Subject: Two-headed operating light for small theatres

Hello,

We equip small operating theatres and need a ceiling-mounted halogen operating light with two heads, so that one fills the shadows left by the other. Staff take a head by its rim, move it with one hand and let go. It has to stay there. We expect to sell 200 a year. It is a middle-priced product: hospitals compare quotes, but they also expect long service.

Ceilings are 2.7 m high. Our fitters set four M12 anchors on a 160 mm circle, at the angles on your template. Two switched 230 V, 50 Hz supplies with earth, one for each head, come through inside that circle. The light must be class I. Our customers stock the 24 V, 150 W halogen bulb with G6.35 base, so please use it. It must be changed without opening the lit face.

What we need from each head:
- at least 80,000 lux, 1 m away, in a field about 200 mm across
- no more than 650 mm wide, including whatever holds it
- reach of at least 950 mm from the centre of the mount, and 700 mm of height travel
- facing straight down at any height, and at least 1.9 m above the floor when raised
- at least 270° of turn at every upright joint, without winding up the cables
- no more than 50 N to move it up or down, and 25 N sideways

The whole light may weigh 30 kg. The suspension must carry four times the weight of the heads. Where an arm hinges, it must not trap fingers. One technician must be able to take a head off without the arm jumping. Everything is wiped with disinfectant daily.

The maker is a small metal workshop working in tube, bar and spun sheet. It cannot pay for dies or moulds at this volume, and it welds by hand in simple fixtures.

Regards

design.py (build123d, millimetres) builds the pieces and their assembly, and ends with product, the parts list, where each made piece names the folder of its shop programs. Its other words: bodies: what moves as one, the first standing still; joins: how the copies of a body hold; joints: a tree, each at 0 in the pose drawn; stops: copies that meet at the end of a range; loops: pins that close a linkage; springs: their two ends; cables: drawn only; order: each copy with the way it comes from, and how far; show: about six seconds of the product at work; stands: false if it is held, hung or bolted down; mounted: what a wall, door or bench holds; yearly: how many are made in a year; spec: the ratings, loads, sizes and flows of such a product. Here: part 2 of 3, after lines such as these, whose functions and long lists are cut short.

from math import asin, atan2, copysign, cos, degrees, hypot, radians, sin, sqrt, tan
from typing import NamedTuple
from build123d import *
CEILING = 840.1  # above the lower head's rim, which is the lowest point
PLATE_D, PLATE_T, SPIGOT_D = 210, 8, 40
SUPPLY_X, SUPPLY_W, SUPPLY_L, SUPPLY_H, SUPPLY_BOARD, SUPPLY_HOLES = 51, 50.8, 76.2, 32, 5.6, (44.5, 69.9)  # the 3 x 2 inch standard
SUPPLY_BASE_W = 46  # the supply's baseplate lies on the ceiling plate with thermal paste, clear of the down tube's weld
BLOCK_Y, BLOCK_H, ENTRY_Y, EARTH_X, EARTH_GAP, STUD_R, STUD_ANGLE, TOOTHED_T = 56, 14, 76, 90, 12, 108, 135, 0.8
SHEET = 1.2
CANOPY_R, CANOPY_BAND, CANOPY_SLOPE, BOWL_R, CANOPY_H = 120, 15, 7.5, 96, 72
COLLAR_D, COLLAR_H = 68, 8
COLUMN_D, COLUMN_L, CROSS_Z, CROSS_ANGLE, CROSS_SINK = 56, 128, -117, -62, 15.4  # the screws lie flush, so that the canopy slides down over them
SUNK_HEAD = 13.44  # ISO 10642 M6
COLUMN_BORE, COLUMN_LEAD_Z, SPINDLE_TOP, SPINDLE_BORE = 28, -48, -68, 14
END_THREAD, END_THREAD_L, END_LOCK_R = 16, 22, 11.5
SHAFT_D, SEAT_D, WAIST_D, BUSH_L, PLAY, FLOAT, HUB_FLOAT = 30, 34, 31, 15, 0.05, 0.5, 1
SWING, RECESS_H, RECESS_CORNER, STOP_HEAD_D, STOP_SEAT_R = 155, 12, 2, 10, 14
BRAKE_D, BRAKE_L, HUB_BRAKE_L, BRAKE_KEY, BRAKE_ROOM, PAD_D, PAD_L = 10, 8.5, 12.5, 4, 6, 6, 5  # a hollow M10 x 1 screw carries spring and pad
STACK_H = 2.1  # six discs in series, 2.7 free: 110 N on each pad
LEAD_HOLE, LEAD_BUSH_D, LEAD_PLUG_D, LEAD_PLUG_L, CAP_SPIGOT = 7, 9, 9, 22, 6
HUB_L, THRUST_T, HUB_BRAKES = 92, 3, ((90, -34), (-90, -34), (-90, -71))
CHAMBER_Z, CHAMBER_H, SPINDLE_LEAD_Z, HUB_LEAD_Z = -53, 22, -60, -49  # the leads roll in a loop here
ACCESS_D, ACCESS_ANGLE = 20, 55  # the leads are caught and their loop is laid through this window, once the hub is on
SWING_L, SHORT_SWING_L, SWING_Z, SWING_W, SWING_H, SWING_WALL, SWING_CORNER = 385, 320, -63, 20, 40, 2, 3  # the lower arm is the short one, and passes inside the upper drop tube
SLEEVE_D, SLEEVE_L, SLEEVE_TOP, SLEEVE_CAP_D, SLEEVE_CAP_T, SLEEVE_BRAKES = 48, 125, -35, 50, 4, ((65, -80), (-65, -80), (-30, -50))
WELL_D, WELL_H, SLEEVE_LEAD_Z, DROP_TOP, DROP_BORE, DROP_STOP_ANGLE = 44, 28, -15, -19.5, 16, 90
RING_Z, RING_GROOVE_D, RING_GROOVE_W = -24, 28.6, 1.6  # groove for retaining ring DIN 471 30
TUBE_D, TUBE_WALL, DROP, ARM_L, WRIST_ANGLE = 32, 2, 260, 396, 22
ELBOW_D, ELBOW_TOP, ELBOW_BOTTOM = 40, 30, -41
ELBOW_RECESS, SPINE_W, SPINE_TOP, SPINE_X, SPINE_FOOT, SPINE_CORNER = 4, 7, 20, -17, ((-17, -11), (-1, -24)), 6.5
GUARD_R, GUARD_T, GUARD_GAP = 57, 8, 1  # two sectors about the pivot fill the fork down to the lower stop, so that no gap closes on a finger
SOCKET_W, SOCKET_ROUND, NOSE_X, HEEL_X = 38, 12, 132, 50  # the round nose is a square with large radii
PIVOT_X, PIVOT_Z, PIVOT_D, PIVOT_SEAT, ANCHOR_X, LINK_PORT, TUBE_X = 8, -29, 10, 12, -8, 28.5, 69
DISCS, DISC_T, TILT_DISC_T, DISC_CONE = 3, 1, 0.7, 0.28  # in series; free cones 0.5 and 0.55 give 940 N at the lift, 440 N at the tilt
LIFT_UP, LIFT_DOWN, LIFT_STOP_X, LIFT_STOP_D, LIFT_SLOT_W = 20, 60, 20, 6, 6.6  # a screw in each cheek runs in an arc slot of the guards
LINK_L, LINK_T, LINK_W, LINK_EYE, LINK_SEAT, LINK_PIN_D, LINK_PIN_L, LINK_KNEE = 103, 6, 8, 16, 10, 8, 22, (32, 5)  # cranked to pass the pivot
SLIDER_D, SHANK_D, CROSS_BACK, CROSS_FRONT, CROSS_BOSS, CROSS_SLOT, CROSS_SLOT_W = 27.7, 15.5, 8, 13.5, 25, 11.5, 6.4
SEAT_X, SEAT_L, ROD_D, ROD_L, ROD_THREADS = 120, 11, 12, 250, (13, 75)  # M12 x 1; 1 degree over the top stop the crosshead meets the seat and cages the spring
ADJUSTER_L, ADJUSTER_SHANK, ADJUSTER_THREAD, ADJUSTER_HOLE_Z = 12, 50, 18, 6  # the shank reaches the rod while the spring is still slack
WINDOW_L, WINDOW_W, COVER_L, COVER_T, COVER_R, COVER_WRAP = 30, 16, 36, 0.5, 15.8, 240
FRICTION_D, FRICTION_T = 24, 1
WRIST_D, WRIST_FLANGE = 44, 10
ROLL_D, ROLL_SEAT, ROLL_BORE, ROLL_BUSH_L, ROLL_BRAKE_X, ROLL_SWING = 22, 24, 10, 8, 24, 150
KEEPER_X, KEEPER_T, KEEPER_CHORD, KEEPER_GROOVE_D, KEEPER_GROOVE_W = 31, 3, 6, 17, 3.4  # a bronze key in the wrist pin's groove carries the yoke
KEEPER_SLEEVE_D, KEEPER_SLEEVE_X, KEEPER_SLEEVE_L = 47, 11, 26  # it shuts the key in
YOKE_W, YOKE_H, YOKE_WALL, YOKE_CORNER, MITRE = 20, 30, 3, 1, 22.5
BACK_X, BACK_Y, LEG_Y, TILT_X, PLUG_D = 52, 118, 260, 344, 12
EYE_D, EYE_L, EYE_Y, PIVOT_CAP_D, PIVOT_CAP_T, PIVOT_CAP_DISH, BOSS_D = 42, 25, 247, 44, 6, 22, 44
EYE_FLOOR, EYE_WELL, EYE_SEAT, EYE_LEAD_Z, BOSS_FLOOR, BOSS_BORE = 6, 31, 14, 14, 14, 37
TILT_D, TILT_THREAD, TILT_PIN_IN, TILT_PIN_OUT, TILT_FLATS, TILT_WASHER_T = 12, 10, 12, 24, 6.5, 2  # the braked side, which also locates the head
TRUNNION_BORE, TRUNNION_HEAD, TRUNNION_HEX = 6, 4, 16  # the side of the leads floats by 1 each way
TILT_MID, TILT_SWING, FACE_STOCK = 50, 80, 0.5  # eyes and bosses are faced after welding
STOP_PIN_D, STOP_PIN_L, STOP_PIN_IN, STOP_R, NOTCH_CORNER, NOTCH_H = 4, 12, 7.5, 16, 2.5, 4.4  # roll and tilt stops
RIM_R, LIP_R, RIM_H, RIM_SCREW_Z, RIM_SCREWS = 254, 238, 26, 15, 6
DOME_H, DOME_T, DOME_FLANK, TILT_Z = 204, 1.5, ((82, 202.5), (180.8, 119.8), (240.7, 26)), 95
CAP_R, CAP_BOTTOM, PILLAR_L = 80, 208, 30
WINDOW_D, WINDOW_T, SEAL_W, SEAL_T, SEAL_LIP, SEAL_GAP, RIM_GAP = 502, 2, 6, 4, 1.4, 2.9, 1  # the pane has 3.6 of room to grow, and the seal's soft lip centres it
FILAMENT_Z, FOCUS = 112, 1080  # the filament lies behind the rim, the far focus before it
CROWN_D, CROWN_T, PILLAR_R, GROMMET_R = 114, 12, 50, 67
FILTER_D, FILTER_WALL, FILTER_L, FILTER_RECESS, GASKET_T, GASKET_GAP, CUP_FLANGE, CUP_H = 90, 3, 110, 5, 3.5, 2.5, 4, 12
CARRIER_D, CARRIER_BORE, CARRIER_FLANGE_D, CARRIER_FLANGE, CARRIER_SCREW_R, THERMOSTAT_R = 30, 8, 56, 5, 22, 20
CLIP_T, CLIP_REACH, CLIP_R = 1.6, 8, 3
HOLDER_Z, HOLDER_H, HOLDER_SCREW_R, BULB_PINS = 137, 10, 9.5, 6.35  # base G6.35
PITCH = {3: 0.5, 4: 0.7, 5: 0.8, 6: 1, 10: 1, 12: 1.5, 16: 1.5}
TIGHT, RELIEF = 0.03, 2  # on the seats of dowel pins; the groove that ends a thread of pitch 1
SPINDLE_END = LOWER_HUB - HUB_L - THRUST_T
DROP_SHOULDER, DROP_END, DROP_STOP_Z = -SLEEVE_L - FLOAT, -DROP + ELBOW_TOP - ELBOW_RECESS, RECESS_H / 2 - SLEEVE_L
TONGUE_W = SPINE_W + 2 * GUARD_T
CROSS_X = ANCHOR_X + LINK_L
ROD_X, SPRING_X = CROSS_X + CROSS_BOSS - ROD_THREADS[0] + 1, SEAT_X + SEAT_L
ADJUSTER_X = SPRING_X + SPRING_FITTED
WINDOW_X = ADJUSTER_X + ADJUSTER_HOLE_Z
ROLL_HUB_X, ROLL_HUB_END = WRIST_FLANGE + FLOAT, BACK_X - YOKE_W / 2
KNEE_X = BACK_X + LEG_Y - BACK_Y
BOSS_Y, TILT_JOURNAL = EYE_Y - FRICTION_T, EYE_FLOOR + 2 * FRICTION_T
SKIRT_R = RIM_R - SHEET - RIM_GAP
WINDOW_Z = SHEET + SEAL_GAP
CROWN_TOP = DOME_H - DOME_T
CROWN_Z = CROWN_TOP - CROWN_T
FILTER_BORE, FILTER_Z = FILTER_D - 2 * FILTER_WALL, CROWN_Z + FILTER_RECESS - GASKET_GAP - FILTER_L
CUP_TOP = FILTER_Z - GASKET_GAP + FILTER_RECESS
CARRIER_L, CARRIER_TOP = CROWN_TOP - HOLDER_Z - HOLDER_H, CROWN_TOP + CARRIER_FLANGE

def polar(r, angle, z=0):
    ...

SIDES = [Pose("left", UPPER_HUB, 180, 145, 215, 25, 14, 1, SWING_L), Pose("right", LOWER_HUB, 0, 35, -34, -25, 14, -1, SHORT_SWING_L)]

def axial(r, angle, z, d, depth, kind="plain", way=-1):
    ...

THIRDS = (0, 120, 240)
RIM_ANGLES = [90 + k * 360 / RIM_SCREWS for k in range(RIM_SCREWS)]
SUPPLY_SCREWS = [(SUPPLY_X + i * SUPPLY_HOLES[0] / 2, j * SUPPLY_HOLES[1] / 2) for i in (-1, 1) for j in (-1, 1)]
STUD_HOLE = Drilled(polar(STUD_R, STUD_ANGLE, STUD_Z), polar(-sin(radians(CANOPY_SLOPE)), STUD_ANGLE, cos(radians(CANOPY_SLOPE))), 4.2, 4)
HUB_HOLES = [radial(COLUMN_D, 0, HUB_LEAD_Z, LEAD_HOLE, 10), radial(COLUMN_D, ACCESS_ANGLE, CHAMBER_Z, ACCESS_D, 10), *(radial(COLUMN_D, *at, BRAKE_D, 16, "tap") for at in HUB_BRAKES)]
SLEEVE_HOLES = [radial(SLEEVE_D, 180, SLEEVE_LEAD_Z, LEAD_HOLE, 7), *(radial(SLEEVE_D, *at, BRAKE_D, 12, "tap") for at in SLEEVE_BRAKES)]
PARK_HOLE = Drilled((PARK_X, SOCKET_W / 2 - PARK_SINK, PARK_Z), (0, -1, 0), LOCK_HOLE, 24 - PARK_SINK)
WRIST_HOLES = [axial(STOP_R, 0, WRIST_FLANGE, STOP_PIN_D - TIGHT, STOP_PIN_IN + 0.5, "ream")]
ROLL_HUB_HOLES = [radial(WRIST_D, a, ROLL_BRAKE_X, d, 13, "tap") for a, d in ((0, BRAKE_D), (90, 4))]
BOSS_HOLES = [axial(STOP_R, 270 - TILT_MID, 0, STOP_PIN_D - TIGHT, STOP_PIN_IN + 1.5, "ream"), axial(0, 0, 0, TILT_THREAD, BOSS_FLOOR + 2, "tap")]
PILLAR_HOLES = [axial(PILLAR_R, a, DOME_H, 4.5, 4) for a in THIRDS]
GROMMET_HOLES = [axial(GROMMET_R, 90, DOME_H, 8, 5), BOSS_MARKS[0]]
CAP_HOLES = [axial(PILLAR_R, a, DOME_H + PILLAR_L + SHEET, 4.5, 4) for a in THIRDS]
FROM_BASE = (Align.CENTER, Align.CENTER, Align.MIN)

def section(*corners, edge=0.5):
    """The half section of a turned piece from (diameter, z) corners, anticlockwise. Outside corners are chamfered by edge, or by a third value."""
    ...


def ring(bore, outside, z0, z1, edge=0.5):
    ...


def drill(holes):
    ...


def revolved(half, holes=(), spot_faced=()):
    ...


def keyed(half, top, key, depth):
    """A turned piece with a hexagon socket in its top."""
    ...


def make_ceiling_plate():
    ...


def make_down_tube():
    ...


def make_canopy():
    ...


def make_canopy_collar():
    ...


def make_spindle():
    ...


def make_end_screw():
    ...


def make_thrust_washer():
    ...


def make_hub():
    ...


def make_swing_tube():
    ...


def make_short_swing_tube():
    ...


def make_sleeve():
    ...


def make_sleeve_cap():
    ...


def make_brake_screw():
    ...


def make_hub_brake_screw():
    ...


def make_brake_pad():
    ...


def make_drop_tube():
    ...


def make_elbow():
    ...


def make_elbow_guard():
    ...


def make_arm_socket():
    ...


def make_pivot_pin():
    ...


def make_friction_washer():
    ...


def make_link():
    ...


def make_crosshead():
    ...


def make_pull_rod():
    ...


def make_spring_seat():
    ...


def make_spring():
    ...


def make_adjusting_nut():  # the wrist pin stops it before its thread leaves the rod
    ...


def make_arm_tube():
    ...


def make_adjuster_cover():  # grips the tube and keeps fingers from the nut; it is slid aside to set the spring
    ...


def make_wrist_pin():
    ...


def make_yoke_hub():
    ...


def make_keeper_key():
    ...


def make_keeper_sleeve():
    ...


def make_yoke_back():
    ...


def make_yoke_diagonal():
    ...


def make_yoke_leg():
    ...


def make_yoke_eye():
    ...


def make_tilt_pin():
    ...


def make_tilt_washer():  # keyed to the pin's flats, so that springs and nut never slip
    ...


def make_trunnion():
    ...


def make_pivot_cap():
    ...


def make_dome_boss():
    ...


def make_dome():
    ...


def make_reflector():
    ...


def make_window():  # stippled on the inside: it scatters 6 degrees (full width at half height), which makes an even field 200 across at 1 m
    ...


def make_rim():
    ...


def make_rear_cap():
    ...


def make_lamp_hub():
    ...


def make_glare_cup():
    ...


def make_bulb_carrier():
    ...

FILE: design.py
# Bought parts


def make_screw(d, length, head_d, head_h, key):
    """A button or pan head screw."""
    with BuildPart() as screw:
        with BuildSketch(Plane.XZ):
            with BuildLine():
                Polyline((head_d / 4, head_h), (0, head_h), (0, -length), (0.4 * d, -length), (d / 2, 0.1 * d - length), (d / 2, 0), (head_d / 2, 0), (head_d / 2, 0.15 * head_h))
                RadiusArc((head_d / 4, head_h), (head_d / 2, 0.15 * head_h), 0.45 * head_d)
            make_face()
        revolve(axis=Axis.Z)
        with BuildSketch(Plane.XY.offset(head_h)):
            RegularPolygon(key / 2, 6, major_radius=False)
        extrude(amount=-0.6 * head_h, mode=Mode.SUBTRACT)
    return screw.part


def make_button(d, length):
    return make_screw(d, length, *{4: (7.6, 2.2, 2.5), 5: (9.5, 2.75, 3), 6: (10.5, 3.3, 4)}[d])


def make_nut(d, flats, height, collar=0):
    with BuildPart() as nut:
        with BuildSketch():
            RegularPolygon(flats / 2, 6, major_radius=False)
        extrude(amount=height)
        Cylinder(flats / 2 - 0.5, height + collar, align=FROM_BASE)
        Cylinder(d / 2, height + collar, align=FROM_BASE, mode=Mode.SUBTRACT)
    return nut.part


def make_round(bore, outside, z0, z1, edge=0):
    """A washer, pin, rod, set screw, plain bush or glass tube."""
    return revolved(ring(bore, outside, z0, z1, edge))


def make_flanged(bore, outside, length, flange_d, flange):
    """A flanged bush; the flange stands on z = 0."""
    return revolved(section((bore, -length), (outside, -length), (outside, 0), (flange_d, 0), (flange_d, flange), (bore, flange), edge=0.3))


def make_retaining_ring():
    with BuildPart() as clip:
        revolve(ring(RING_GROOVE_D, 35.6, 0, 1.5, edge=0), Axis.Z, revolution_arc=345)
    return clip.part


def make_disc_spring(thickness):
    """As pressed."""
    return revolved(section((8.2, DISC_CONE), (18, 0), (18, thickness), (8.2, thickness + DISC_CONE), edge=0))


def make_cap_screw():
    return keyed(section((0, -8), (6, -8, 0.6), (6, 0), (STOP_HEAD_D, 0, 0), (STOP_HEAD_D, 6), (0, 6)), 6, 5, 3.3)


def make_hub_plug():
    """As it lies on the hub."""
    with BuildPart() as plug:
        with Locations(outward(0, 0, WELL_D / 2 + 1)):
            Cylinder(ACCESS_D / 2 + 1.5, COLUMN_D, align=FROM_BASE)
        Cylinder(COLUMN_D / 2, COLUMN_D, mode=Mode.SUBTRACT)
        with Locations(outward(0, 0, WELL_D / 2 + 1)):
            Cylinder(ACCESS_D / 2 + 0.2, COLUMN_D, align=FROM_BASE)
        Cylinder(COLUMN_D / 2 + 1, COLUMN_D, mode=Mode.INTERSECT)
    return plug.part

def make_countersunk():
    with BuildPart() as screw:
        revolve(section((0, -20), (6, -20, 0.6), (6, 3 - SUNK_HEAD / 2), (SUNK_HEAD, 0), (0, 0), edge=0), Axis.Z)
        with BuildSketch():
            RegularPolygon(2, 6, major_radius=False)
        extrude(amount=-2.5, mode=Mode.SUBTRACT)
    return screw.part


def make_gland():
    with BuildPart() as gland:
        revolve(section((6, -8), (12, -8), (12, 5.5), (16.8, 5.5), (16.8, 17), (12, 22), (6, 22), edge=0), Axis.Z)
        add(make_nut(6, 15, 3.5))
    return gland.part


def make_cable_clip():
    with BuildPart() as clip:
        Box(9, 8, CLIP_T, align=FROM_BASE)
        with BuildSketch(Plane.XZ):
            Rectangle(CLIP_REACH, CLIP_T, align=(Align.MAX, Align.MIN))
            with Locations((-CLIP_REACH, CLIP_R)):
                Circle(CLIP_R)
                Circle(CLIP_R - 0.8, mode=Mode.SUBTRACT)
        extrude(amount=4, both=True)
        Hole(2.15)
    return clip.part


def make_grommet(bore, hole, sheet):
    lip = hole + 2
    return revolved(section((bore, -sheet - 1.5), (lip, -sheet - 1.5, 0.8), (lip, -sheet), (hole, -sheet), (hole, 0), (lip, 0), (lip, 1.5, 0.8), (bore, 1.5), edge=0))


def make_window_seal():
    inside, outside = WINDOW_D - 2 * SEAL_W, WINDOW_D + 2 * SEAL_LIP
    return revolved(section((inside, -SEAL_T), (WINDOW_D, -SEAL_T), (outside, -SEAL_LIP), (outside, WINDOW_T), (WINDOW_D, WINDOW_T), (WINDOW_D, 0), (inside, 0), edge=0))


def make_pillar():
    with BuildPart() as pillar:
        with BuildSketch():
            RegularPolygon(3.5, 6, major_radius=False)
        extrude(amount=PILLAR_L)
        Cylinder(2, 8, align=(Align.CENTER, Align.CENTER, Align.MAX))
        drill([axial(0, 0, PILLAR_L, 4, 10)])
    return pillar.part

def make_power_supply():
    with BuildPart() as unit:
        Box(SUPPLY_BASE_W, SUPPLY_L, SUPPLY_BOARD, align=FROM_BASE)
        with Locations((0, 0, SUPPLY_BOARD - 1.6)):
            Box(SUPPLY_W, SUPPLY_L, 1.6, align=FROM_BASE)
        with Locations((0, 0, SUPPLY_BOARD)):
            Box(SUPPLY_W - 2, SUPPLY_L - 16, SUPPLY_H - SUPPLY_BOARD, align=FROM_BASE)
            Box(24, SUPPLY_L, 12, align=FROM_BASE)
        with GridLocations(*SUPPLY_HOLES, 2, 2):
            Cylinder(3, SUPPLY_BOARD, align=FROM_BASE)
            Hole(1.65)
    return unit.part


def make_terminal_block():
    with BuildPart() as block:
        Box(36, 20, BLOCK_H, align=FROM_BASE)
        with Locations((12, 0, BLOCK_H)):
            Box(9, 20, 8, align=FROM_BASE)
        Hole(2.25)
    return block.part


def make_earth_tag():
    with BuildPart() as tag:
        Cylinder(4.5, 1, align=FROM_BASE)
        with Locations((0, 10, 0)):
            Box(4, 8, 4, align=FROM_BASE)
        with Locations((0, 5, 0)):
            Box(4, 8, 1, align=FROM_BASE)
        Hole(2.15)
    return tag.part


def make_thermostat():
    with BuildPart() as unit:
        Cylinder(8, 11, align=FROM_BASE)
        Cylinder(2, 4, align=(Align.CENTER, Align.CENTER, Align.MAX))
        with Locations((0, 0, 11)), GridLocations(0, 10, 1, 2):
            Box(4.8, 0.8, 6, align=FROM_BASE)
    return unit.part


def make_lamp_holder():
    with BuildPart() as holder:
        Cylinder(13, HOLDER_H, align=FROM_BASE)
        drill([*(axial(HOLDER_SCREW_R, a, 0, 3.3, HOLDER_H, way=1) for a in (90, 270)), *(axial(BULB_PINS / 2, a, 0, 1, 8, way=1) for a in (0, 180))])
    return holder.part


def make_bulb():
    """The filament is at the origin, 31.75 from the tips of the pins."""
    with BuildPart() as bulb:
        with Locations((0, 0, -18.25)):
            Cylinder(6.75, 31, align=FROM_BASE)
        fillet(bulb.edges().filter_by(GeomType.CIRCLE), 5)
        with Locations((0, 0, 10)):
            Box(12, 4, 14.25, align=FROM_BASE)
        with Locations((0, 0, 24.25)), GridLocations(BULB_PINS, 0, 2, 1):
            Cylinder(0.5, 7.5, align=FROM_BASE)
    return bulb.part


# Places

MOUNT = Pos(0, 0, CEILING)
ALONG_X, FLIP = Rot(0, 90, 0), Rot(180, 0, 0)
STUD = MOUNT * Location(Plane(STUD_HOLE.at, polar(1, STUD_ANGLE, tan(radians(CANOPY_SLOPE))), STUD_HOLE.along))
EARTHS = [*(MOUNT * Rot(0, 0, a) * Pos(EARTH_X, 0, -PLATE_T) * Rot(0, 180, 0) for a in (0, 180)), STUD * Pos(0, 0, SHEET),
          MOUNT * Pos(EARTH_X, -EARTH_GAP, -PLATE_T) * FLIP]  # supply, bonding lead, canopy, other supply


def supply(s):
    return MOUNT * Rot(0, 0, s.home)


def hub(s):
    return MOUNT * Pos(0, 0, s.hub_top) * Rot(0, 0, s.swing_angle)


def sleeve(s):
    return hub(s) * Pos(s.swing_l, 0, SLEEVE_TOP)


def drop(s):
    return sleeve(s) * Rot(0, 0, s.arm_angle - s.swing_angle)


def arm(s):
    return drop(s) * Pos(0, 0, -DROP)


def wrist(s):
    return arm(s) * Pos(ARM_L, 0, 0) * Rot(0, WRIST_ANGLE, 0)


def yoke(s):
    return wrist(s) * Rot(s.roll, 0, 0)


def head(s):
    return yoke(s) * Pos(TILT_X, 0, 0) * Rot(0, -s.tilt, 0) * Pos(0, 0, -TILT_Z)


def outward(angle, z, r):
    """A place at radius r whose z axis points away from the centre line."""
    return Rot(0, 0, angle) * Pos(r, 0, z) * ALONG_X


def across(x, y, z, k, x_dir=(1, 0, 0)):
    """A place at k * y whose z axis points that way."""
    return Location(Plane((x, k * y, z), x_dir, (0, k, 0)))


def stop_screws(s):
    """The stop of the swing, in the spindle, and that of the swivel, in the drop tube."""
    return [place * outward(angle, z, STOP_SEAT_R) for place, angle, z in ((supply(s), 0, s.hub_top - RECESS_H / 2), (drop(s), DROP_STOP_ANGLE, DROP_STOP_Z))]


def stop_pins(s):
    """The stop of the roll, in the wrist pin, and that of the tilt, in the boss of the braked side."""
    return [place * Pos(*h.at) * Pos(0, 0, -STOP_PIN_IN) for place, h in ((wrist(s) * ALONG_X, WRIST_HOLES[0]), (bosses(s)[1], BOSS_HOLES[0]))]


def lead_bushes(s):
    """In spindle, hub, sleeve, elbow, yoke back, eye, pull rod and trunnion."""
    return [supply(s) * outward(0, s.hub_top + SPINDLE_LEAD_Z, SHAFT_D / 2 - 2), hub(s) * outward(0, HUB_LEAD_Z, WELL_D / 2 - 0.5) * FLIP,
            sleeve(s) * outward(180, SLEEVE_LEAD_Z, WELL_D / 2 - 0.5) * FLIP, arm(s) * Pos(0, 0, ELBOW_TOP - ELBOW_RECESS),
            yoke(s) * Pos(ROLL_HUB_END + YOKE_WALL, 0, 0) * ALONG_X, eyes(s)[0] * outward(180, EYE_LEAD_Z, EYE_WELL / 2 - 0.7) * FLIP,
            arm(s) * Pos(ROD_X + ROD_L, 0, 0) * ALONG_X, bosses(s)[0] * Pos(0, 0, TILT_JOURNAL + TRUNNION_HEAD)]


def lead_plugs(s):
    """Under the sleeve's cap and in the wrist pin, so that swing arm, spring arm and head are wired apart."""
    return [sleeve(s) * Pos(-LEAD_PLUG_L / 2, 0, DROP_TOP + LEAD_PLUG_D / 2) * ALONG_X, wrist(s) * Pos(WRIST_FLANGE, 0, 0) * ALONG_X]


def brakes(s):
    """Where each pad bears on its shaft: three at the hub, one at the wrist, three at the sleeve."""
    return [*(hub(s) * outward(*at, (SHAFT_D - PLAY) / 2) for at in HUB_BRAKES), yoke(s) * ALONG_X * outward(0, ROLL_BRAKE_X, (ROLL_D - PLAY) / 2),
            *(sleeve(s) * outward(*at, (SHAFT_D - PLAY) / 2) for at in SLEEVE_BRAKES)]


def friction_washers(s):
    return [*(arm(s) * across(PIVOT_X, TONGUE_W / 2, PIVOT_Z, k) for k in (1, -1)), *(eyes(s)[1] * Pos(0, 0, z) for z in (-FRICTION_T, EYE_FLOOR))]


def in_series(thickness):
    """The places of a stack of disc springs, each the other way up from the last."""
    height = thickness + DISC_CONE
    return [Pos(0, 0, (k + 1) * height) * FLIP if k % 2 else Pos(0, 0, k * height) for k in range(DISCS)]


def eyes(s):
    return [yoke(s) * across(TILT_X, EYE_Y, 0, k) for k in (1, -1)]


def bosses(s):
    return [head(s) * across(0, BOSS_Y, TILT_Z, k, (0, 0, 1)) for k in (1, -1)]


def pivot_nut(s):
    return arm(s) * across(PIVOT_X, SOCKET_W / 2, PIVOT_Z, -s.near)


if __name__ == "__main__":
    EYES = [eye for s in SIDES for eye in eyes(s)]
    HALVES = [yoke(s) * half for s in SIDES for half in (Pos(), FLIP)]
    HEADS = [head(s) for s in SIDES]
    BRAKED = [bosses(s)[1] * Pos(0, 0, TILT_JOURNAL) for s in SIDES]
    SPRING_SEAT = PAD_L + STACK_H - BRAKE_ROOM
    assembly = Compound(children=[
        MOUNT * make_ceiling_plate(),  # Ceiling plate-1
        MOUNT * make_down_tube(),  # Down tube-1
        MOUNT * make_canopy(),  # Canopy-1
        MOUNT * Pos(0, 0, -CANOPY_H) * make_canopy_collar(),  # Canopy collar-1
        MOUNT * outward(90, -CANOPY_H - COLLAR_H / 2, COLUMN_D / 2 + 6) * make_round(0, 4, -6, 0, 0.4),  # Collar screw-1
        *[supply(s) * Pos(SUPPLY_X, 0, -PLATE_T) * FLIP * make_power_supply() for s in SIDES],  # Power supply
        *[supply(s) * Pos(*at, -PLATE_T - SUPPLY_BOARD) * FLIP * make_screw(3, 12, 5.6, 2.4, 2) for s in SIDES for at in SUPPLY_SCREWS],  # Supply screw
        *[supply(s) * Pos(0, BLOCK_Y, -PLATE_T) * FLIP * make_terminal_block() for s in SIDES],  # Terminal block
        *[supply(s) * Pos(0, BLOCK_Y, -PLATE_T - BLOCK_H) * FLIP * make_button(4, 20) for s in SIDES],  # Terminal screw
        *[supply(s) * Pos(0, ENTRY_Y, -PLATE_T) * FLIP * make_flanged(9, PLUG_D + 0.5, 7, 15, 1.5) for s in SIDES],  # Entry bush
        *[supply(s) * outward(-90, COLUMN_LEAD_Z, COLUMN_D / 2) * make_gland() for s in SIDES],  # Gland
        STUD * FLIP * make_button(4, 10),  # Earth stud-1
        *[p * make_round(4.3, 8, 0, TOOTHED_T) for p in EARTHS],  # Toothed washer
        *[p * Pos(0, 0, TOOTHED_T) * make_earth_tag() for p in EARTHS],  # Earth tag
        *[p * Pos(0, 0, TOOTHED_T + 1) * make_button(4, 8) for p in (*EARTHS[:2], EARTHS[3])],  # Earth screw
        EARTHS[2] * Pos(0, 0, TOOTHED_T + 1) * make_nut(4, 7, 3.2),  # Earth nut-1
        MOUNT * make_spindle(),  # Spindle-1
        *[MOUNT * outward(CROSS_ANGLE + a, CROSS_Z, COLUMN_D / 2 - (CROSS_SINK - SUNK_HEAD) / 2) * make_countersunk() for a in (0, 180)],  # Cross screw
        *[p * make_cap_screw() for s in SIDES for p in stop_screws(s)],  # Stop screw
        *[MOUNT * Pos(0, 0, s.hub_top - HUB_L) * make_thrust_washer() for s in SIDES],  # Thrust washer
        MOUNT * Pos(0, 0, SPINDLE_END) * make_end_screw(),  # End screw-1
        MOUNT * Pos(0, END_LOCK_R, SPINDLE_END - 12) * FLIP * make_round(0, 4, -12, 0, 0.4),  # End lock screw-1
        *[hub(s) * make_hub() for s in SIDES],  # Hub
        *[hub(s) * Pos(0, 0, CHAMBER_Z) * Rot(0, 0, ACCESS_ANGLE) * make_hub_plug() for s in SIDES],  # Hub plug
        hub(SIDES[0]) * Pos(0, 0, SWING_Z) * make_swing_tube(),  # Swing tube-1
        hub(SIDES[1]) * Pos(0, 0, SWING_Z) * make_short_swing_tube(),  # Short swing tube-1
        *[sleeve(s) * make_sleeve() for s in SIDES],  # Sleeve
        *[p * make_round(SHAFT_D, SEAT_D + 0.08, 0, BUSH_L, 0.3) for s in SIDES
          for p in (hub(s) * Pos(0, 0, -RECESS_H - BUSH_L), hub(s) * Pos(0, 0, -HUB_L), sleeve(s) * Pos(0, 0, RECESS_H - SLEEVE_L))],  # Bush
        *[sleeve(s) * Pos(0, 0, -WELL_H) * make_flanged(SHAFT_D, SEAT_D + 0.08, 14, 42, 2) for s in SIDES],  # Flanged bush
        *[p * make_flanged(5, LEAD_HOLE + 0.4, 6, LEAD_BUSH_D, 1) for s in SIDES for p in lead_bushes(s)],  # Lead bush
        *[p * make_round(0, LEAD_PLUG_D, 0, LEAD_PLUG_L, 1) for s in SIDES for p in lead_plugs(s)],  # Lead plug
        *[sleeve(s) * make_sleeve_cap() for s in SIDES],  # Sleeve cap
        *[p * make_brake_pad() for s in SIDES for p in brakes(s)],  # Brake pad
        *[p * Pos(0, 0, PAD_L) * make_round(3.2, PAD_D, 0, STACK_H) for s in SIDES for p in brakes(s)],  # Brake spring
        *[p * Pos(0, 0, SPRING_SEAT + HUB_BRAKE_L) * make_hub_brake_screw() for s in SIDES for p in brakes(s)[:4]],  # Hub brake screw
        *[p * Pos(0, 0, SPRING_SEAT + BRAKE_L) * make_brake_screw() for s in SIDES for p in brakes(s)[4:]],  # Brake screw
        *[drop(s) * make_drop_tube() for s in SIDES],  # Drop tube
        *[drop(s) * Pos(0, 0, RING_Z - 2) * make_round(SHAFT_D + 0.1, 42, 0, 2) for s in SIDES],  # Support washer
        *[drop(s) * Pos(0, 0, RING_Z) * make_retaining_ring() for s in SIDES],  # Retaining ring
        *[arm(s) * make_elbow() for s in SIDES],  # Elbow
        *[arm(s) * across(0, y, 0, -1) * make_elbow_guard() for s in SIDES for y in (-TONGUE_W / 2, SPINE_W / 2)],  # Elbow guard
        *[arm(s) * across(PIVOT_X, SPINE_W / 2 + FRICTION_T / 2, PIVOT_Z, k) * make_round(PIVOT_D, PIVOT_SEAT + 0.05, 0, GUARD_T, 0.3) for s in SIDES for k in (1, -1)],  # Pivot bush
        *[arm(s) * make_arm_socket() for s in SIDES],  # Arm socket
        *[arm(s) * across(LIFT_STOP_X, SOCKET_W / 2, 0, k) * make_button(LIFT_STOP_D, 12) for s in SIDES for k in (1, -1)],  # Lift stop
        *[arm(s) * across(*PARK_HOLE.at, 1) * make_button(6, 40) for s in SIDES],  # Lock pin
        *[arm(s) * across(PIVOT_X, SOCKET_W / 2, PIVOT_Z, s.near) * make_pivot_pin() for s in SIDES],  # Pivot pin
        *[pivot_nut(s) * make_round(8.4, 24, 0, 2) for s in SIDES],  # Pivot washer
        *[pivot_nut(s) * Pos(0, 0, 2) * p * make_disc_spring(DISC_T) for s in SIDES for p in in_series(DISC_T)],  # Disc spring
        *[pivot_nut(s) * Pos(0, 0, 2 + DISCS * (DISC_T + DISC_CONE)) * make_nut(8, 13, 6.8, 2.4) for s in SIDES],  # Pivot nut
        *[p * make_friction_washer() for s in SIDES for p in friction_washers(s)],  # Friction washer
        *[arm(s) * across(ANCHOR_X, 0, 0, -1) * make_link() for s in SIDES],  # Link
        *[arm(s) * across(x, -LINK_T / 2, 0, 1) * make_round(LINK_PIN_D + PLAY, LINK_SEAT + 0.05, 0, LINK_T, 0.3) for s in SIDES for x in (ANCHOR_X, CROSS_X)],  # Link bush
        *[arm(s) * across(x, -LINK_PIN_L / 2, 0, 1) * make_round(0, LINK_PIN_D, 0, LINK_PIN_L, 0.6) for s in SIDES for x in (ANCHOR_X, CROSS_X)],  # Link pin
        *[arm(s) * Pos(CROSS_X, 0, 0) * ALONG_X * make_crosshead() for s in SIDES],  # Crosshead
        *[arm(s) * Pos(ROD_X, 0, 0) * ALONG_X * make_pull_rod() for s in SIDES],  # Pull rod
        *[arm(s) * Pos(SEAT_X, 0, 0) * ALONG_X * make_spring_seat() for s in SIDES],  # Spring seat
        *[arm(s) * across(SEAT_X + SEAT_L / 2, SOCKET_W / 2, 0, k) * make_button(5, 10) for s in SIDES for k in (1, -1)],  # Seat screw
        *[arm(s) * Pos(SPRING_X, 0, 0) * ALONG_X * make_spring() for s in SIDES],  # Spring
        *[arm(s) * Pos(ADJUSTER_X, 0, 0) * ALONG_X * make_adjusting_nut() for s in SIDES],  # Adjusting nut
        *[arm(s) * make_arm_tube() for s in SIDES],  # Arm tube
        *[arm(s) * Pos(WINDOW_X, 0, 0) * Rot(180 - COVER_WRAP / 2, 0, 0) * make_adjuster_cover() for s in SIDES],  # Adjuster cover
        *[wrist(s) * ALONG_X * make_wrist_pin() for s in SIDES],  # Wrist pin
        *[yoke(s) * ALONG_X * make_yoke_hub() for s in SIDES],  # Yoke hub

        *[p * make_round(0, STOP_PIN_D, 0, STOP_PIN_L, 0.4) for s in SIDES for p in stop_pins(s)],  # Stop pin
        *[yoke(s) * Pos(x, 0, 0) * ALONG_X * make_round(ROLL_D, ROLL_SEAT + 0.08, 0, ROLL_BUSH_L, 0.3) for s in SIDES for x in (ROLL_HUB_END - ROLL_BUSH_L, ROLL_HUB_X)],  # Roll bush
        *[yoke(s) * Pos(KEEPER_X - KEEPER_T / 2, 0, 0) * ALONG_X * make_keeper_key() for s in SIDES],  # Keeper key
        *[yoke(s) * ALONG_X * make_keeper_sleeve() for s in SIDES],  # Keeper sleeve
        *[yoke(s) * across(ROLL_BRAKE_X, KEEPER_SLEEVE_D / 2, 0, 1) * make_button(4, 8) for s in SIDES],  # Keeper screw
        *[yoke(s) * Pos(BACK_X, -BACK_Y, 0) * Rot(0, 0, 90) * make_yoke_back() for s in SIDES],  # Yoke back
        *[p * Pos(BACK_X, BACK_Y, 0) * Rot(0, 0, 2 * MITRE) * make_yoke_diagonal() for p in HALVES],  # Yoke diagonal
        *[p * Pos(KNEE_X, LEG_Y, 0) * make_yoke_leg() for p in HALVES],  # Yoke leg
        *[yoke(s) * Pos(BACK_X + YOKE_W / 2, 0, 0) * ALONG_X * make_grommet(0, PLUG_D, YOKE_WALL) for s in SIDES],  # Yoke plug
        *[p * make_yoke_eye() for p in EYES],  # Yoke eye
        *[p * make_round(TILT_D, EYE_SEAT + 0.08, 0, EYE_FLOOR, 0.3) for p in EYES],  # Tilt bush
        *[p * Pos(0, 0, EYE_L) * make_pivot_cap() for p in EYES],  # Pivot cap
        *[bosses(s)[0] * make_trunnion() for s in SIDES],  # Trunnion
        *[bosses(s)[1] * make_tilt_pin() for s in SIDES],  # Tilt pin
        *[p * make_tilt_washer() for p in BRAKED],  # Tilt washer

        *[p * Pos(0, 0, TILT_WASHER_T) * q * make_disc_spring(TILT_DISC_T) for p in BRAKED for q in in_series(TILT_DISC_T)],  # Tilt spring
        *[p * Pos(0, 0, TILT_WASHER_T + DISCS * (TILT_DISC_T + DISC_CONE)) * make_nut(8, 13, 6.8, 2.4) for p in BRAKED],  # Tilt nut
        *[p * make_dome_boss() for s in SIDES for p in bosses(s)],  # Dome boss
        *[p * make_dome() for p in HEADS],  # Dome
        *[p * Location(Plane(h.at, z_dir=-Vector(h.along))) * make_grommet(5, h.d, DOME_T) for p in HEADS for h in GROMMET_HOLES],  # Grommet
        *[p * make_reflector() for p in HEADS],  # Reflector
        *[p * Pos(0, 0, WINDOW_Z) * make_window() for p in HEADS],  # Window
        *[p * Pos(0, 0, WINDOW_Z) * make_window_seal() for p in HEADS],  # Window seal
        *[p * make_rim() for p in HEADS],  # Rim
        *[p * outward(a, RIM_SCREW_Z, SKIRT_R) * make_round(3.2, 9, 0, 0.8) for p in HEADS for a in RIM_ANGLES],  # Rim spacer
        *[p * outward(a, RIM_SCREW_Z, RIM_R) * make_screw(2.9, 6.5, 5.5, 2.4, 2) for p in HEADS for a in RIM_ANGLES],  # Rim screw
        *[p * Pos(0, 0, CROWN_Z) * make_lamp_hub() for p in HEADS],  # Lamp hub
        *[p * Pos(*h.at) * make_pillar() for p in HEADS for h in PILLAR_HOLES],  # Pillar
        *[p * Pos(0, 0, FILTER_Z) * make_round(FILTER_BORE, FILTER_D, 0, FILTER_L) for p in HEADS],  # Heat filter
        *[p * Pos(0, 0, z) * make_round(FILTER_BORE, FILTER_D, -GASKET_T / 2, GASKET_T / 2) for p in HEADS for z in (FILTER_Z + FILTER_L + GASKET_GAP / 2, FILTER_Z - GASKET_GAP / 2)],  # Filter ring
        *[p * Pos(0, 0, CUP_TOP) * make_glare_cup() for p in HEADS],  # Glare cup
        *[p * Pos(*polar(PILLAR_R, a + 60, CROWN_TOP - 2)) * make_round(0, 3, -125, 0) for p in HEADS for a in THIRDS],  # Tie rod
        *[p * Rot(0, 0, a + 60) * Pos(PILLAR_R, 0, CUP_TOP - CUP_FLANGE - 2.4 * k) * Rot(0, 0, 90) * make_nut(3, 5.5, 2.4) for p in HEADS for k in (1, 2) for a in THIRDS],  # Tie nut
        *[p * Pos(0, 0, CROWN_TOP) * make_bulb_carrier() for p in HEADS],  # Bulb carrier
        *[p * Pos(0, k * CARRIER_SCREW_R, CARRIER_TOP) * make_button(4, 12) for p in HEADS for k in (1, -1)],  # Carrier screw
        *[p * Pos(THERMOSTAT_R, 0, CARRIER_TOP) * make_thermostat() for p in HEADS],  # Thermostat
        *[p * Pos(-THERMOSTAT_R, 0, CARRIER_TOP) * make_cable_clip() for p in HEADS],  # Cable clip
        *[p * Pos(-THERMOSTAT_R, 0, CARRIER_TOP + CLIP_T) * make_button(4, 6) for p in HEADS],  # Clip screw
        *[p * Pos(0, 0, HOLDER_Z) * make_lamp_holder() for p in HEADS],  # Lamp holder
        *[p * Pos(0, k * HOLDER_SCREW_R, HOLDER_Z) * FLIP * make_screw(3, 16, 5.6, 2.4, 2) for p in HEADS for k in (1, -1)],  # Holder screw
        *[p * Pos(0, 0, FILAMENT_Z) * make_bulb() for p in HEADS],  # Bulb
        *[p * make_rear_cap() for p in HEADS],  # Rear cap
        *[p * Pos(*h.at) * make_button(4, 8) for p in HEADS for h in CAP_HOLES],  # Cap screw
    ])


def made(name, material, finish, **more):
    return {name: {"folder": name.lower().replace(" ", "_"), "material": material, "finish": finish, **more}}


def bought(name, what, finish="zinc steel", **more):
    return {name: {"bought": what, "finish": finish, **more}}


def thread(male, d, pitch, z0, z1, at=(0, 0)):
    return {"male": male, "d": d, "pitch": pitch, "from": [*at[:2], z0], "to": [*at[:2], z1]}


STEEL, STRONG, STAINLESS, ALLOY = "mild steel S235", "structural steel S355", "stainless steel 304", "alloy steel 42CrMo4"  # the last is bought quenched and tempered
BAR, SPUN, ACETAL, BRASS, FREE_CUTTING = "aluminium 6061-T6", "aluminium 3003-H14", "acetal (POM)", "brass C360", "free-cutting steel 11SMnPb30"
WHITE, BLACK, DARK = "#f0f2f0 paint", "#15171a paint", "blackened steel"
POLYMER = dict(finish="grey plastic", material=ACETAL)
SILICONE, HARDENED = dict(finish="black rubber", material="silicone"), dict(finish="steel", material="hardened shaft steel")
BEARING = dict(finish="bronze", material="phosphor bronze")
WELL_THREAD, EYE_THREAD, STUD_THREAD = WELL_D + 1, EYE_WELL + 1, thread(True, TILT_THREAD, 1, -RELIEF, -TILT_PIN_IN)
HUB_BRAKE_THREAD, BRAKE_THREAD = (thread(True, BRAKE_D, 1, -RELIEF, -length) for length in (HUB_BRAKE_L, BRAKE_L))


def tapped(holes, d):
    """The planned threads of this size among the holes."""
    return [{"male": False, "d": d, "pitch": PITCH[d], "from": list(h.at), "to": list(Vector(h.at) + Vector(h.along) * h.depth)} for h in holes if h.kind == "tap" and h.d == d]


PIECES = {
    **made("Ceiling plate", STEEL, WHITE), **made("Down tube", STEEL, WHITE), **made("Canopy", SPUN, "#14130f paint"), **made("Canopy collar", BAR, BLACK),
    **made("Spindle", ALLOY, "steel", threads=[thread(False, END_THREAD, PITCH[END_THREAD], SPINDLE_END, SPINDLE_END + END_THREAD_L + 1)]),
    **made("End screw", STEEL, DARK, threads=[thread(True, END_THREAD, PITCH[END_THREAD], 3, END_THREAD_L)]), **made("Thrust washer", ACETAL, "black plastic"),
    **made("Hub", STRONG, WHITE, threads=tapped(HUB_HOLES, BRAKE_D)), **made("Swing tube", STEEL, WHITE), **made("Short swing tube", STEEL, WHITE),
    **made("Sleeve", STRONG, WHITE, threads=[*tapped(SLEEVE_HOLES, BRAKE_D), thread(False, WELL_THREAD, 1, 0, -CAP_SPIGOT - 1)]),
    **made("Sleeve cap", ACETAL, "#3a3f42 plastic", threads=[thread(True, WELL_THREAD, 1, -RELIEF, -CAP_SPIGOT)]),
    **made("Hub brake screw", FREE_CUTTING, DARK, threads=[HUB_BRAKE_THREAD]), **made("Brake screw", FREE_CUTTING, DARK, threads=[BRAKE_THREAD]),
    **made("Brake pad", BRASS, "brass"), **made("Drop tube", STAINLESS, "stainless steel"), **made("Elbow", STRONG, BLACK), **made("Elbow guard", STRONG, BLACK),
    **made("Arm socket", BAR, BLACK), **made("Pivot pin", ALLOY, DARK), **made("Friction washer", "phenolic laminate", "#2a211a plastic"), **made("Link", ALLOY, DARK),
    **made("Crosshead", BRASS, "brass", threads=[thread(False, ROD_D, 1, CROSS_BOSS, CROSS_BOSS - ROD_THREADS[0] - 1)]), **made("Spring seat", STEEL, DARK),
    **made("Pull rod", STRONG, "steel", threads=[thread(True, ROD_D, 1, 0, ROD_THREADS[0]), thread(True, ROD_D, 1, ROD_L - ROD_THREADS[1], ROD_L)]),
    **made("Spring", "spring steel", "steel"), **made("Adjusting nut", BRASS, "brass", threads=[thread(False, ROD_D, 1, -ADJUSTER_SHANK, ADJUSTER_THREAD - ADJUSTER_SHANK)]),
    **made("Arm tube", STAINLESS, "stainless steel"), **made("Wrist pin", STAINLESS, "stainless steel"),
    **made("Yoke hub", BAR, WHITE, threads=tapped(ROLL_HUB_HOLES, BRAKE_D)), **made("Keeper key", "phosphor bronze", "bronze"), **made("Keeper sleeve", BAR, WHITE),
    **made("Adjuster cover", "stainless spring steel 301", "stainless steel", flexible=True),
    **made("Yoke back", BAR, WHITE), **made("Yoke diagonal", BAR, WHITE), **made("Yoke leg", BAR, WHITE),
    **made("Yoke eye", BAR, WHITE, threads=[thread(False, EYE_THREAD, 1, EYE_L, EYE_L - CAP_SPIGOT - 1)]),
    **made("Pivot cap", ACETAL, "#3b4850 plastic", threads=[thread(True, EYE_THREAD, 1, -RELIEF, -CAP_SPIGOT)]),
    **made("Tilt pin", "stainless steel 303", "stainless steel", threads=[STUD_THREAD, thread(True, 8, 1.25, TILT_JOURNAL + 2, TILT_PIN_OUT)]),
    **made("Trunnion", "stainless steel 303", "stainless steel", threads=[STUD_THREAD]), **made("Tilt washer", STAINLESS, "stainless steel"),
    **made("Dome boss", BAR, WHITE, threads=tapped(BOSS_HOLES, TILT_THREAD)), **made("Dome", "aluminium 5052-H32", WHITE),
    **made("Reflector", "aluminium 1050-H14", "#d2d0a0 anodised aluminium"), **made("Window", "PC", "clear"), **made("Rim", SPUN, BLACK), **made("Rear cap", SPUN, BLACK),
    **made("Lamp hub", BAR, "aluminium", threads=[thread(False, 3, 0.5, 0, CROWN_T, polar(PILLAR_R, a + 60)) for a in THIRDS]),
    **made("Glare cup", BAR, "#d2d0a0 anodised aluminium"), **made("Bulb carrier", BAR, "aluminium"),
    **bought("Collar screw", "ISO4026 M4x6", DARK), **bought("End lock screw", "ISO4026 M4x12", DARK), **bought("Cross screw", "ISO10642 M6x20", DARK),
    **bought("Stop screw", "ISO4762 M6x8", DARK), **bought("Lift stop", "ISO7380 M6x12", DARK), **bought("Lock pin", "ISO7380 M6x40", DARK),
    **bought("Keeper screw", "ISO7380 M4x8"), **bought("Seat screw", "ISO7380 M5x10", DARK), **bought("Cap screw", "ISO7380 M4x8", DARK),
    **bought("Supply screw", "ISO7045 M3x12"), **bought("Terminal screw", "ISO7380 M4x20"), **bought("Earth screw", "ISO7380 M4x8"),
    **bought("Earth stud", "ISO7380 M4x10", DARK), **bought("Earth nut", "ISO4032 M4"), **bought("Toothed washer", "toothed lock washer DIN 6797 M4", material="spring steel"),
    **bought("Carrier screw", "ISO7380 M4x12"), **bought("Clip screw", "ISO7380 M4x6"), **bought("Holder screw", "ISO7045 M3x16"), **bought("Rim screw", "TAPPING 2.9x6.5"),
    **bought("Link pin", "hardened dowel pin ISO 8734 8 m6 x 22", **HARDENED), **bought("Stop pin", "hardened dowel pin ISO 8734 4 m6 x 12", **HARDENED),
    **bought("Pivot washer", "large washer ISO 7093 M8", DARK, material="steel"), **bought("Disc spring", "disc spring DIN 2093 18 x 8.2 x 1", DARK, material="spring steel"),
    **bought("Tilt spring", "disc spring DIN 2093 18 x 8.2 x 0.7", DARK, material="spring steel"),
    **bought("Brake spring", "stack of six disc springs DIN 2093 6 x 3.2 x 0.3 in series", DARK, material="spring steel"),
    **bought("Rim spacer", "self-adhesive nylon washer 3.2 x 9 x 0.8", "black plastic", material="PA6"),
    **bought("Pivot nut", "ISO7040 M8", DARK), **bought("Tilt nut", "ISO7040 M8"), **bought("Tie rod", "ROD M3x125"), **bought("Tie nut", "ISO4032 M3"),
    **bought("Bush", "polymer plain bearing 30 x 34 x 15", **POLYMER), **bought("Flanged bush", "flanged polymer plain bearing 30 x 34 x 16", **POLYMER),
    **bought("Roll bush", "polymer plain bearing 22 x 24 x 8", **POLYMER), **bought("Tilt bush", "polymer plain bearing 12 x 14 x 6", **POLYMER),
    **bought("Pivot bush", "PTFE-lined wrapped bush 10 x 12 x 8", **BEARING), **bought("Link bush", "PTFE-lined wrapped bush 8 x 10 x 6", **BEARING),
    **bought("Support washer", "shim ring DIN 988 30 x 42 x 2", material="steel"),
    **bought("Retaining ring", "circlip DIN 471 30 x 1.5", DARK, material="spring steel", flexible=True),
    **bought("Pillar", "hexagon spacer M4 x 30, male and female", "brass", material="brass", threads=[thread(True, 4, 0.7, 0, -8), thread(False, 4, 0.7, PILLAR_L, PILLAR_L - 10)]),
    **bought("Yoke plug", "blind silicone grommet for a 12 hole", **SILICONE), **bought("Entry bush", "silicone cable bush for a 12 hole", **SILICONE),
    **bought("Hub plug", "silicone blanking cap for a 20 hole", "white rubber", material="silicone"),
    **bought("Lead bush", "silicone cable bush for a 7 hole", **SILICONE), **bought("Grommet", "silicone grommet for an 8 hole", **SILICONE),
    **bought("Gland", "GLAND M12", "grey plastic"), **bought("Cable clip", "insulated steel P-clip for a 4.5 cable, M4", material="steel"),
    **bought("Lead plug", "two-pole in-line connector 10 A, plug and socket", "black plastic", grams=3),
    # Seal and gaskets are drawn at their free thickness
    **bought("Window seal", "self-adhesive silicone foam edge strip 6 x 4 with a lip", "black rubber", material="foam"),
    **bought("Filter ring", "glass-fibre felt gasket 84 x 90 x 3.5, 550 C", "white paint", material="felt"),
    **bought("Heat filter", "toughened heat-absorbing glass cylinder 90 x 3 x 110", "clear", material="glass"),
    **bought("Power supply", "medical power supply 230 V to 24 V DC 180 W, conduction-cooled, full load to 80 C at its baseplate, soft start, 3 x 2 inch", "green plastic", grams=220),
    **bought("Terminal block", "two-pole terminal block with fuse T2A 250 V in the live pole", "white plastic", grams=20),  # fed from the building's wall switch
    **bought("Earth tag", "crimp ring terminal M4", "brass", material="brass"),
    **bought("Thermostat", "bimetal thermostat 120 C 10 A with M4 stud", grams=8, threads=[thread(True, 4, 0.7, 0, -4)]),
    **bought("Lamp holder", "ceramic lamp holder G6.35 10 A", "white paint", material="ceramic", grams=12),
    **bought("Bulb", "halogen bulb 24 V 150 W G6.35", "clear", material="glass", grams=3),
}

# Copies on each side, where there is more than one
EACH = {"Supply screw": 4, "Stop screw": 2, "Bush": 3, "Lead bush": 8, "Lead plug": 2, "Brake pad": 7, "Brake spring": 7, "Hub brake screw": 4, "Brake screw": 3, "Stop pin": 2,
        "Elbow guard": 2, "Pivot bush": 2, "Lift stop": 2, "Friction washer": 4, "Disc spring": DISCS, "Link pin": 2, "Link bush": 2, "Seat screw": 2, "Roll bush": 2,
        "Yoke diagonal": 2, "Yoke leg": 2, "Yoke eye": 2, "Tilt bush": 2, "Pivot cap": 2, "Tilt spring": DISCS, "Grommet": 2, "Dome boss": 2, "Rim screw": RIM_SCREWS,
        "Rim spacer": RIM_SCREWS, "Pillar": 3, "Filter ring": 2, "Tie rod": 3, "Tie nut": 6, "Carrier screw": 2, "Holder screw": 2, "Cap screw": 3}


def copies(s, names):
    """The copies on one side: "Bush" gives all of them, "Bush:13" the first and the third."""
    found = []
    for name, _, which in (n.partition(":") for n in names.split(", ")):
        count = EACH.get(name, 1)
        found += [f"{name}-{SIDES.index(s) * count + int(k)}" for k in which or range(1, count + 1)]
    return [{"Swing tube-2": "Short swing tube-1"}.get(copy, copy) for copy in found]  # the lower arm has its own tube


def point(place, *xyz):
    return [round(v, 3) for v in (place * Pos(*xyz)).position]


def way(place, *xyz):
    return [round(v, 6) for v in (place * Pos(*xyz)).position - place.position]


def bodies(s):
    members = {
        "swing arm": "Hub, Hub plug, Swing tube, Sleeve, Bush, Flanged bush, Lead bush:23, Lead plug:1, Sleeve cap, Brake pad:123567, Brake spring:123567, Hub brake screw:123, Brake screw",
        "elbow": "Drop tube, Stop screw:2, Support washer, Retaining ring, Elbow, Elbow guard, Pivot bush, Lead bush:4, Link pin:1",
        "spring arm": "Arm socket, Lift stop, Lock pin, Pivot pin, Pivot washer, Disc spring, Pivot nut, Friction washer:12, Spring seat, Seat screw, Spring, Arm tube, "
                      "Adjuster cover, Wrist pin, Stop pin:1, Lead plug:2",
        "link": "Link, Link bush",
        "rod": "Crosshead, Link pin:2, Pull rod, Lead bush:7, Adjusting nut",
        "yoke": "Yoke hub, Roll bush, Yoke back, Yoke diagonal, Yoke leg, Yoke eye, Yoke plug, Lead bush:56, Tilt bush, Pivot cap, Brake pad:4, Brake spring:4, Hub brake screw:4, "
                "Keeper key, Keeper sleeve, Keeper screw",
        "head": "Trunnion, Lead bush:8, Tilt pin, Friction washer:34, Tilt washer, Tilt spring, Tilt nut, Dome boss, Stop pin:2, Dome, Grommet, Reflector, Window, Window seal, "
                "Rim, Rim spacer, Rim screw, Lamp hub, Pillar, Heat filter, Filter ring, Glare cup, Tie rod, Tie nut, Bulb carrier, Carrier screw, Thermostat, Cable clip, Clip screw, "
                "Lamp holder, Holder screw, Bulb, Rear cap, Cap screw"}
    return {f"{s.name} {body}": copies(s, names) for body, names in members.items()}


def joins(s):
    """Welds are TIG fillets and mitres."""
    pairs = {"weld": ["Hub, Swing tube", "Sleeve, Swing tube", "Drop tube, Elbow", "Arm tube, Wrist pin", "Yoke hub, Yoke back"],
             "glue": ["Window seal, Window", *(f"Rim spacer:{k + 1}, Dome" for k in range(RIM_SCREWS))], "clamp": ["Adjuster cover, Arm tube"],
             "press": ["Bush:1, Hub", "Bush:2, Hub", "Hub plug, Hub", "Bush:3, Sleeve", "Flanged bush, Sleeve", "Stop pin:1, Wrist pin", "Stop pin:2, Dome boss:2", "Link pin:2, Crosshead",
                       *(f"Lead bush:{k}, {piece}" for k, piece in enumerate(("Hub", "Sleeve", "Elbow", "Yoke back", "Yoke eye:1", "Pull rod", "Trunnion"), 2)),
                       "Bulb, Lamp holder"]}  # the holder's spring contacts grip the bulb's pins
    for k in (1, 2):
        pairs["weld"] += [f"Elbow guard:{k}, Elbow", f"Yoke back, Yoke diagonal:{k}", f"Yoke diagonal:{k}, Yoke leg:{k}", f"Yoke leg:{k}, Yoke eye:{k}", f"Dome boss:{k}, Dome"]
        pairs["press"] += [f"Pivot bush:{k}, Elbow guard:{k}", f"Link pin:1, Elbow guard:{k}", f"Link bush:{k}, Link", f"Roll bush:{k}, Yoke hub", f"Tilt bush:{k}, Yoke eye:{k}"]
    return [*([*copies(s, pair), how] for how in pairs for pair in pairs[how]), [*copies(s, "Lead bush:1"), "Spindle-1", "press"], [*copies(s, "Entry bush"), "Ceiling plate-1", "press"]]

def ranges(s):
    def about(middle, half):
        return [round(middle - half, 1), round(middle + half, 1)]

    return {"swing": about(s.home - s.swing_angle, SWING), "swivel": about(s.swing_angle - s.arm_angle, SWING), "lift": [-LIFT_DOWN, LIFT_UP],
            "roll": about(-s.roll, ROLL_SWING), "tilt": about(TILT_MID - s.tilt, TILT_SWING)}


def joints(s):
    def joint(name, on, moves, place, at, axis, kind="hinge", **more):
        return {"name": f"{s.name} {name}", "type": kind, "on": on if on == "frame" else f"{s.name} {on}", "moves": f"{s.name} {moves}",
                "at": point(place, *at), "axis": way(place, *axis), **({"range": ranges(s)[name]} if name in ranges(s) else {}), **more}

    other = SIDES[1 - SIDES.index(s)]
    parked = {**{f"{k.name} swivel": k.swing_angle - k.arm_angle for k in SIDES}, f"{other.name} swing": other.home - other.swing_angle, f"{other.name} lift": -55}
    # The arms pass each other only with the upper one raised and the lower one lowered, and a head passes under the column only when it is lowered.
    return [joint("swing", "frame", "swing arm", hub(s), (0, 0, -HUB_L / 2), (0, 0, 1), holds_by=[*copies(s, "Brake pad:1"), "Spindle-1"], after=parked),
            joint("swivel", "swing arm", "elbow", sleeve(s), (0, 0, -SLEEVE_L / 2), (0, 0, 1), holds_by=copies(s, "Brake pad:5, Drop tube"), after={f"{s.name} lift": -55}),
            joint("lift", "elbow", "spring arm", arm(s), (PIVOT_X, 0, PIVOT_Z), (0, -1, 0), holds_by=copies(s, "Friction washer:1, Elbow guard:1")),
            joint("link", "elbow", "link", arm(s), (ANCHOR_X, 0, 0), (0, -1, 0)),
            joint("rod", "spring arm", "rod", arm(s), (CROSS_X, 0, 0), (1, 0, 0), "slide"),
            joint("roll", "spring arm", "yoke", wrist(s), (ROLL_BRAKE_X, 0, 0), (1, 0, 0), holds_by=copies(s, "Brake pad:4, Wrist pin")),
            joint("tilt", "yoke", "head", yoke(s), (TILT_X, 0, 0), (0, -1, 0), holds_by=copies(s, "Friction washer:4, Yoke eye:2"))]


def stops(s):
    pairs = {"swing": "Hub, Stop screw:1", "swivel": "Sleeve, Stop screw:2", "lift": "Lift stop:1, Elbow guard:1", "roll": "Yoke hub, Stop pin:1", "tilt": "Stop pin:2, Yoke eye:2"}
    return [{"joint": f"{s.name} {name}", "at": at, "between": copies(s, pair)} for name, pair in pairs.items() for at in ranges(s)[name]]


def lead(colour, *runs, bend=3):
    """A 1.5 mm2 PTFE lead along runs of (body, place, corner, ...), with its corners rounded."""
    corners = [(body, Vector(point(place, *p))) for body, place, *points in runs for p in points]
    through = []
    for k, ((body, a), (next_body, b)) in enumerate(zip(corners, corners[1:])):
        along, cut = (b - a).normalized(), min(bend, (b - a).length / 3)
        through += [[body, list(a + along * cut * (k > 0)), list(along)], [next_body, list(b - along * cut * (k < len(corners) - 2)), list(along)]]
    return {"d": 2, "finish": f"{colour} plastic", "through": through}

def round_about(r, start, end, z, count=4):
    return [polar(r, start + (end - start) * k / count, z) for k in range(count + 1)]
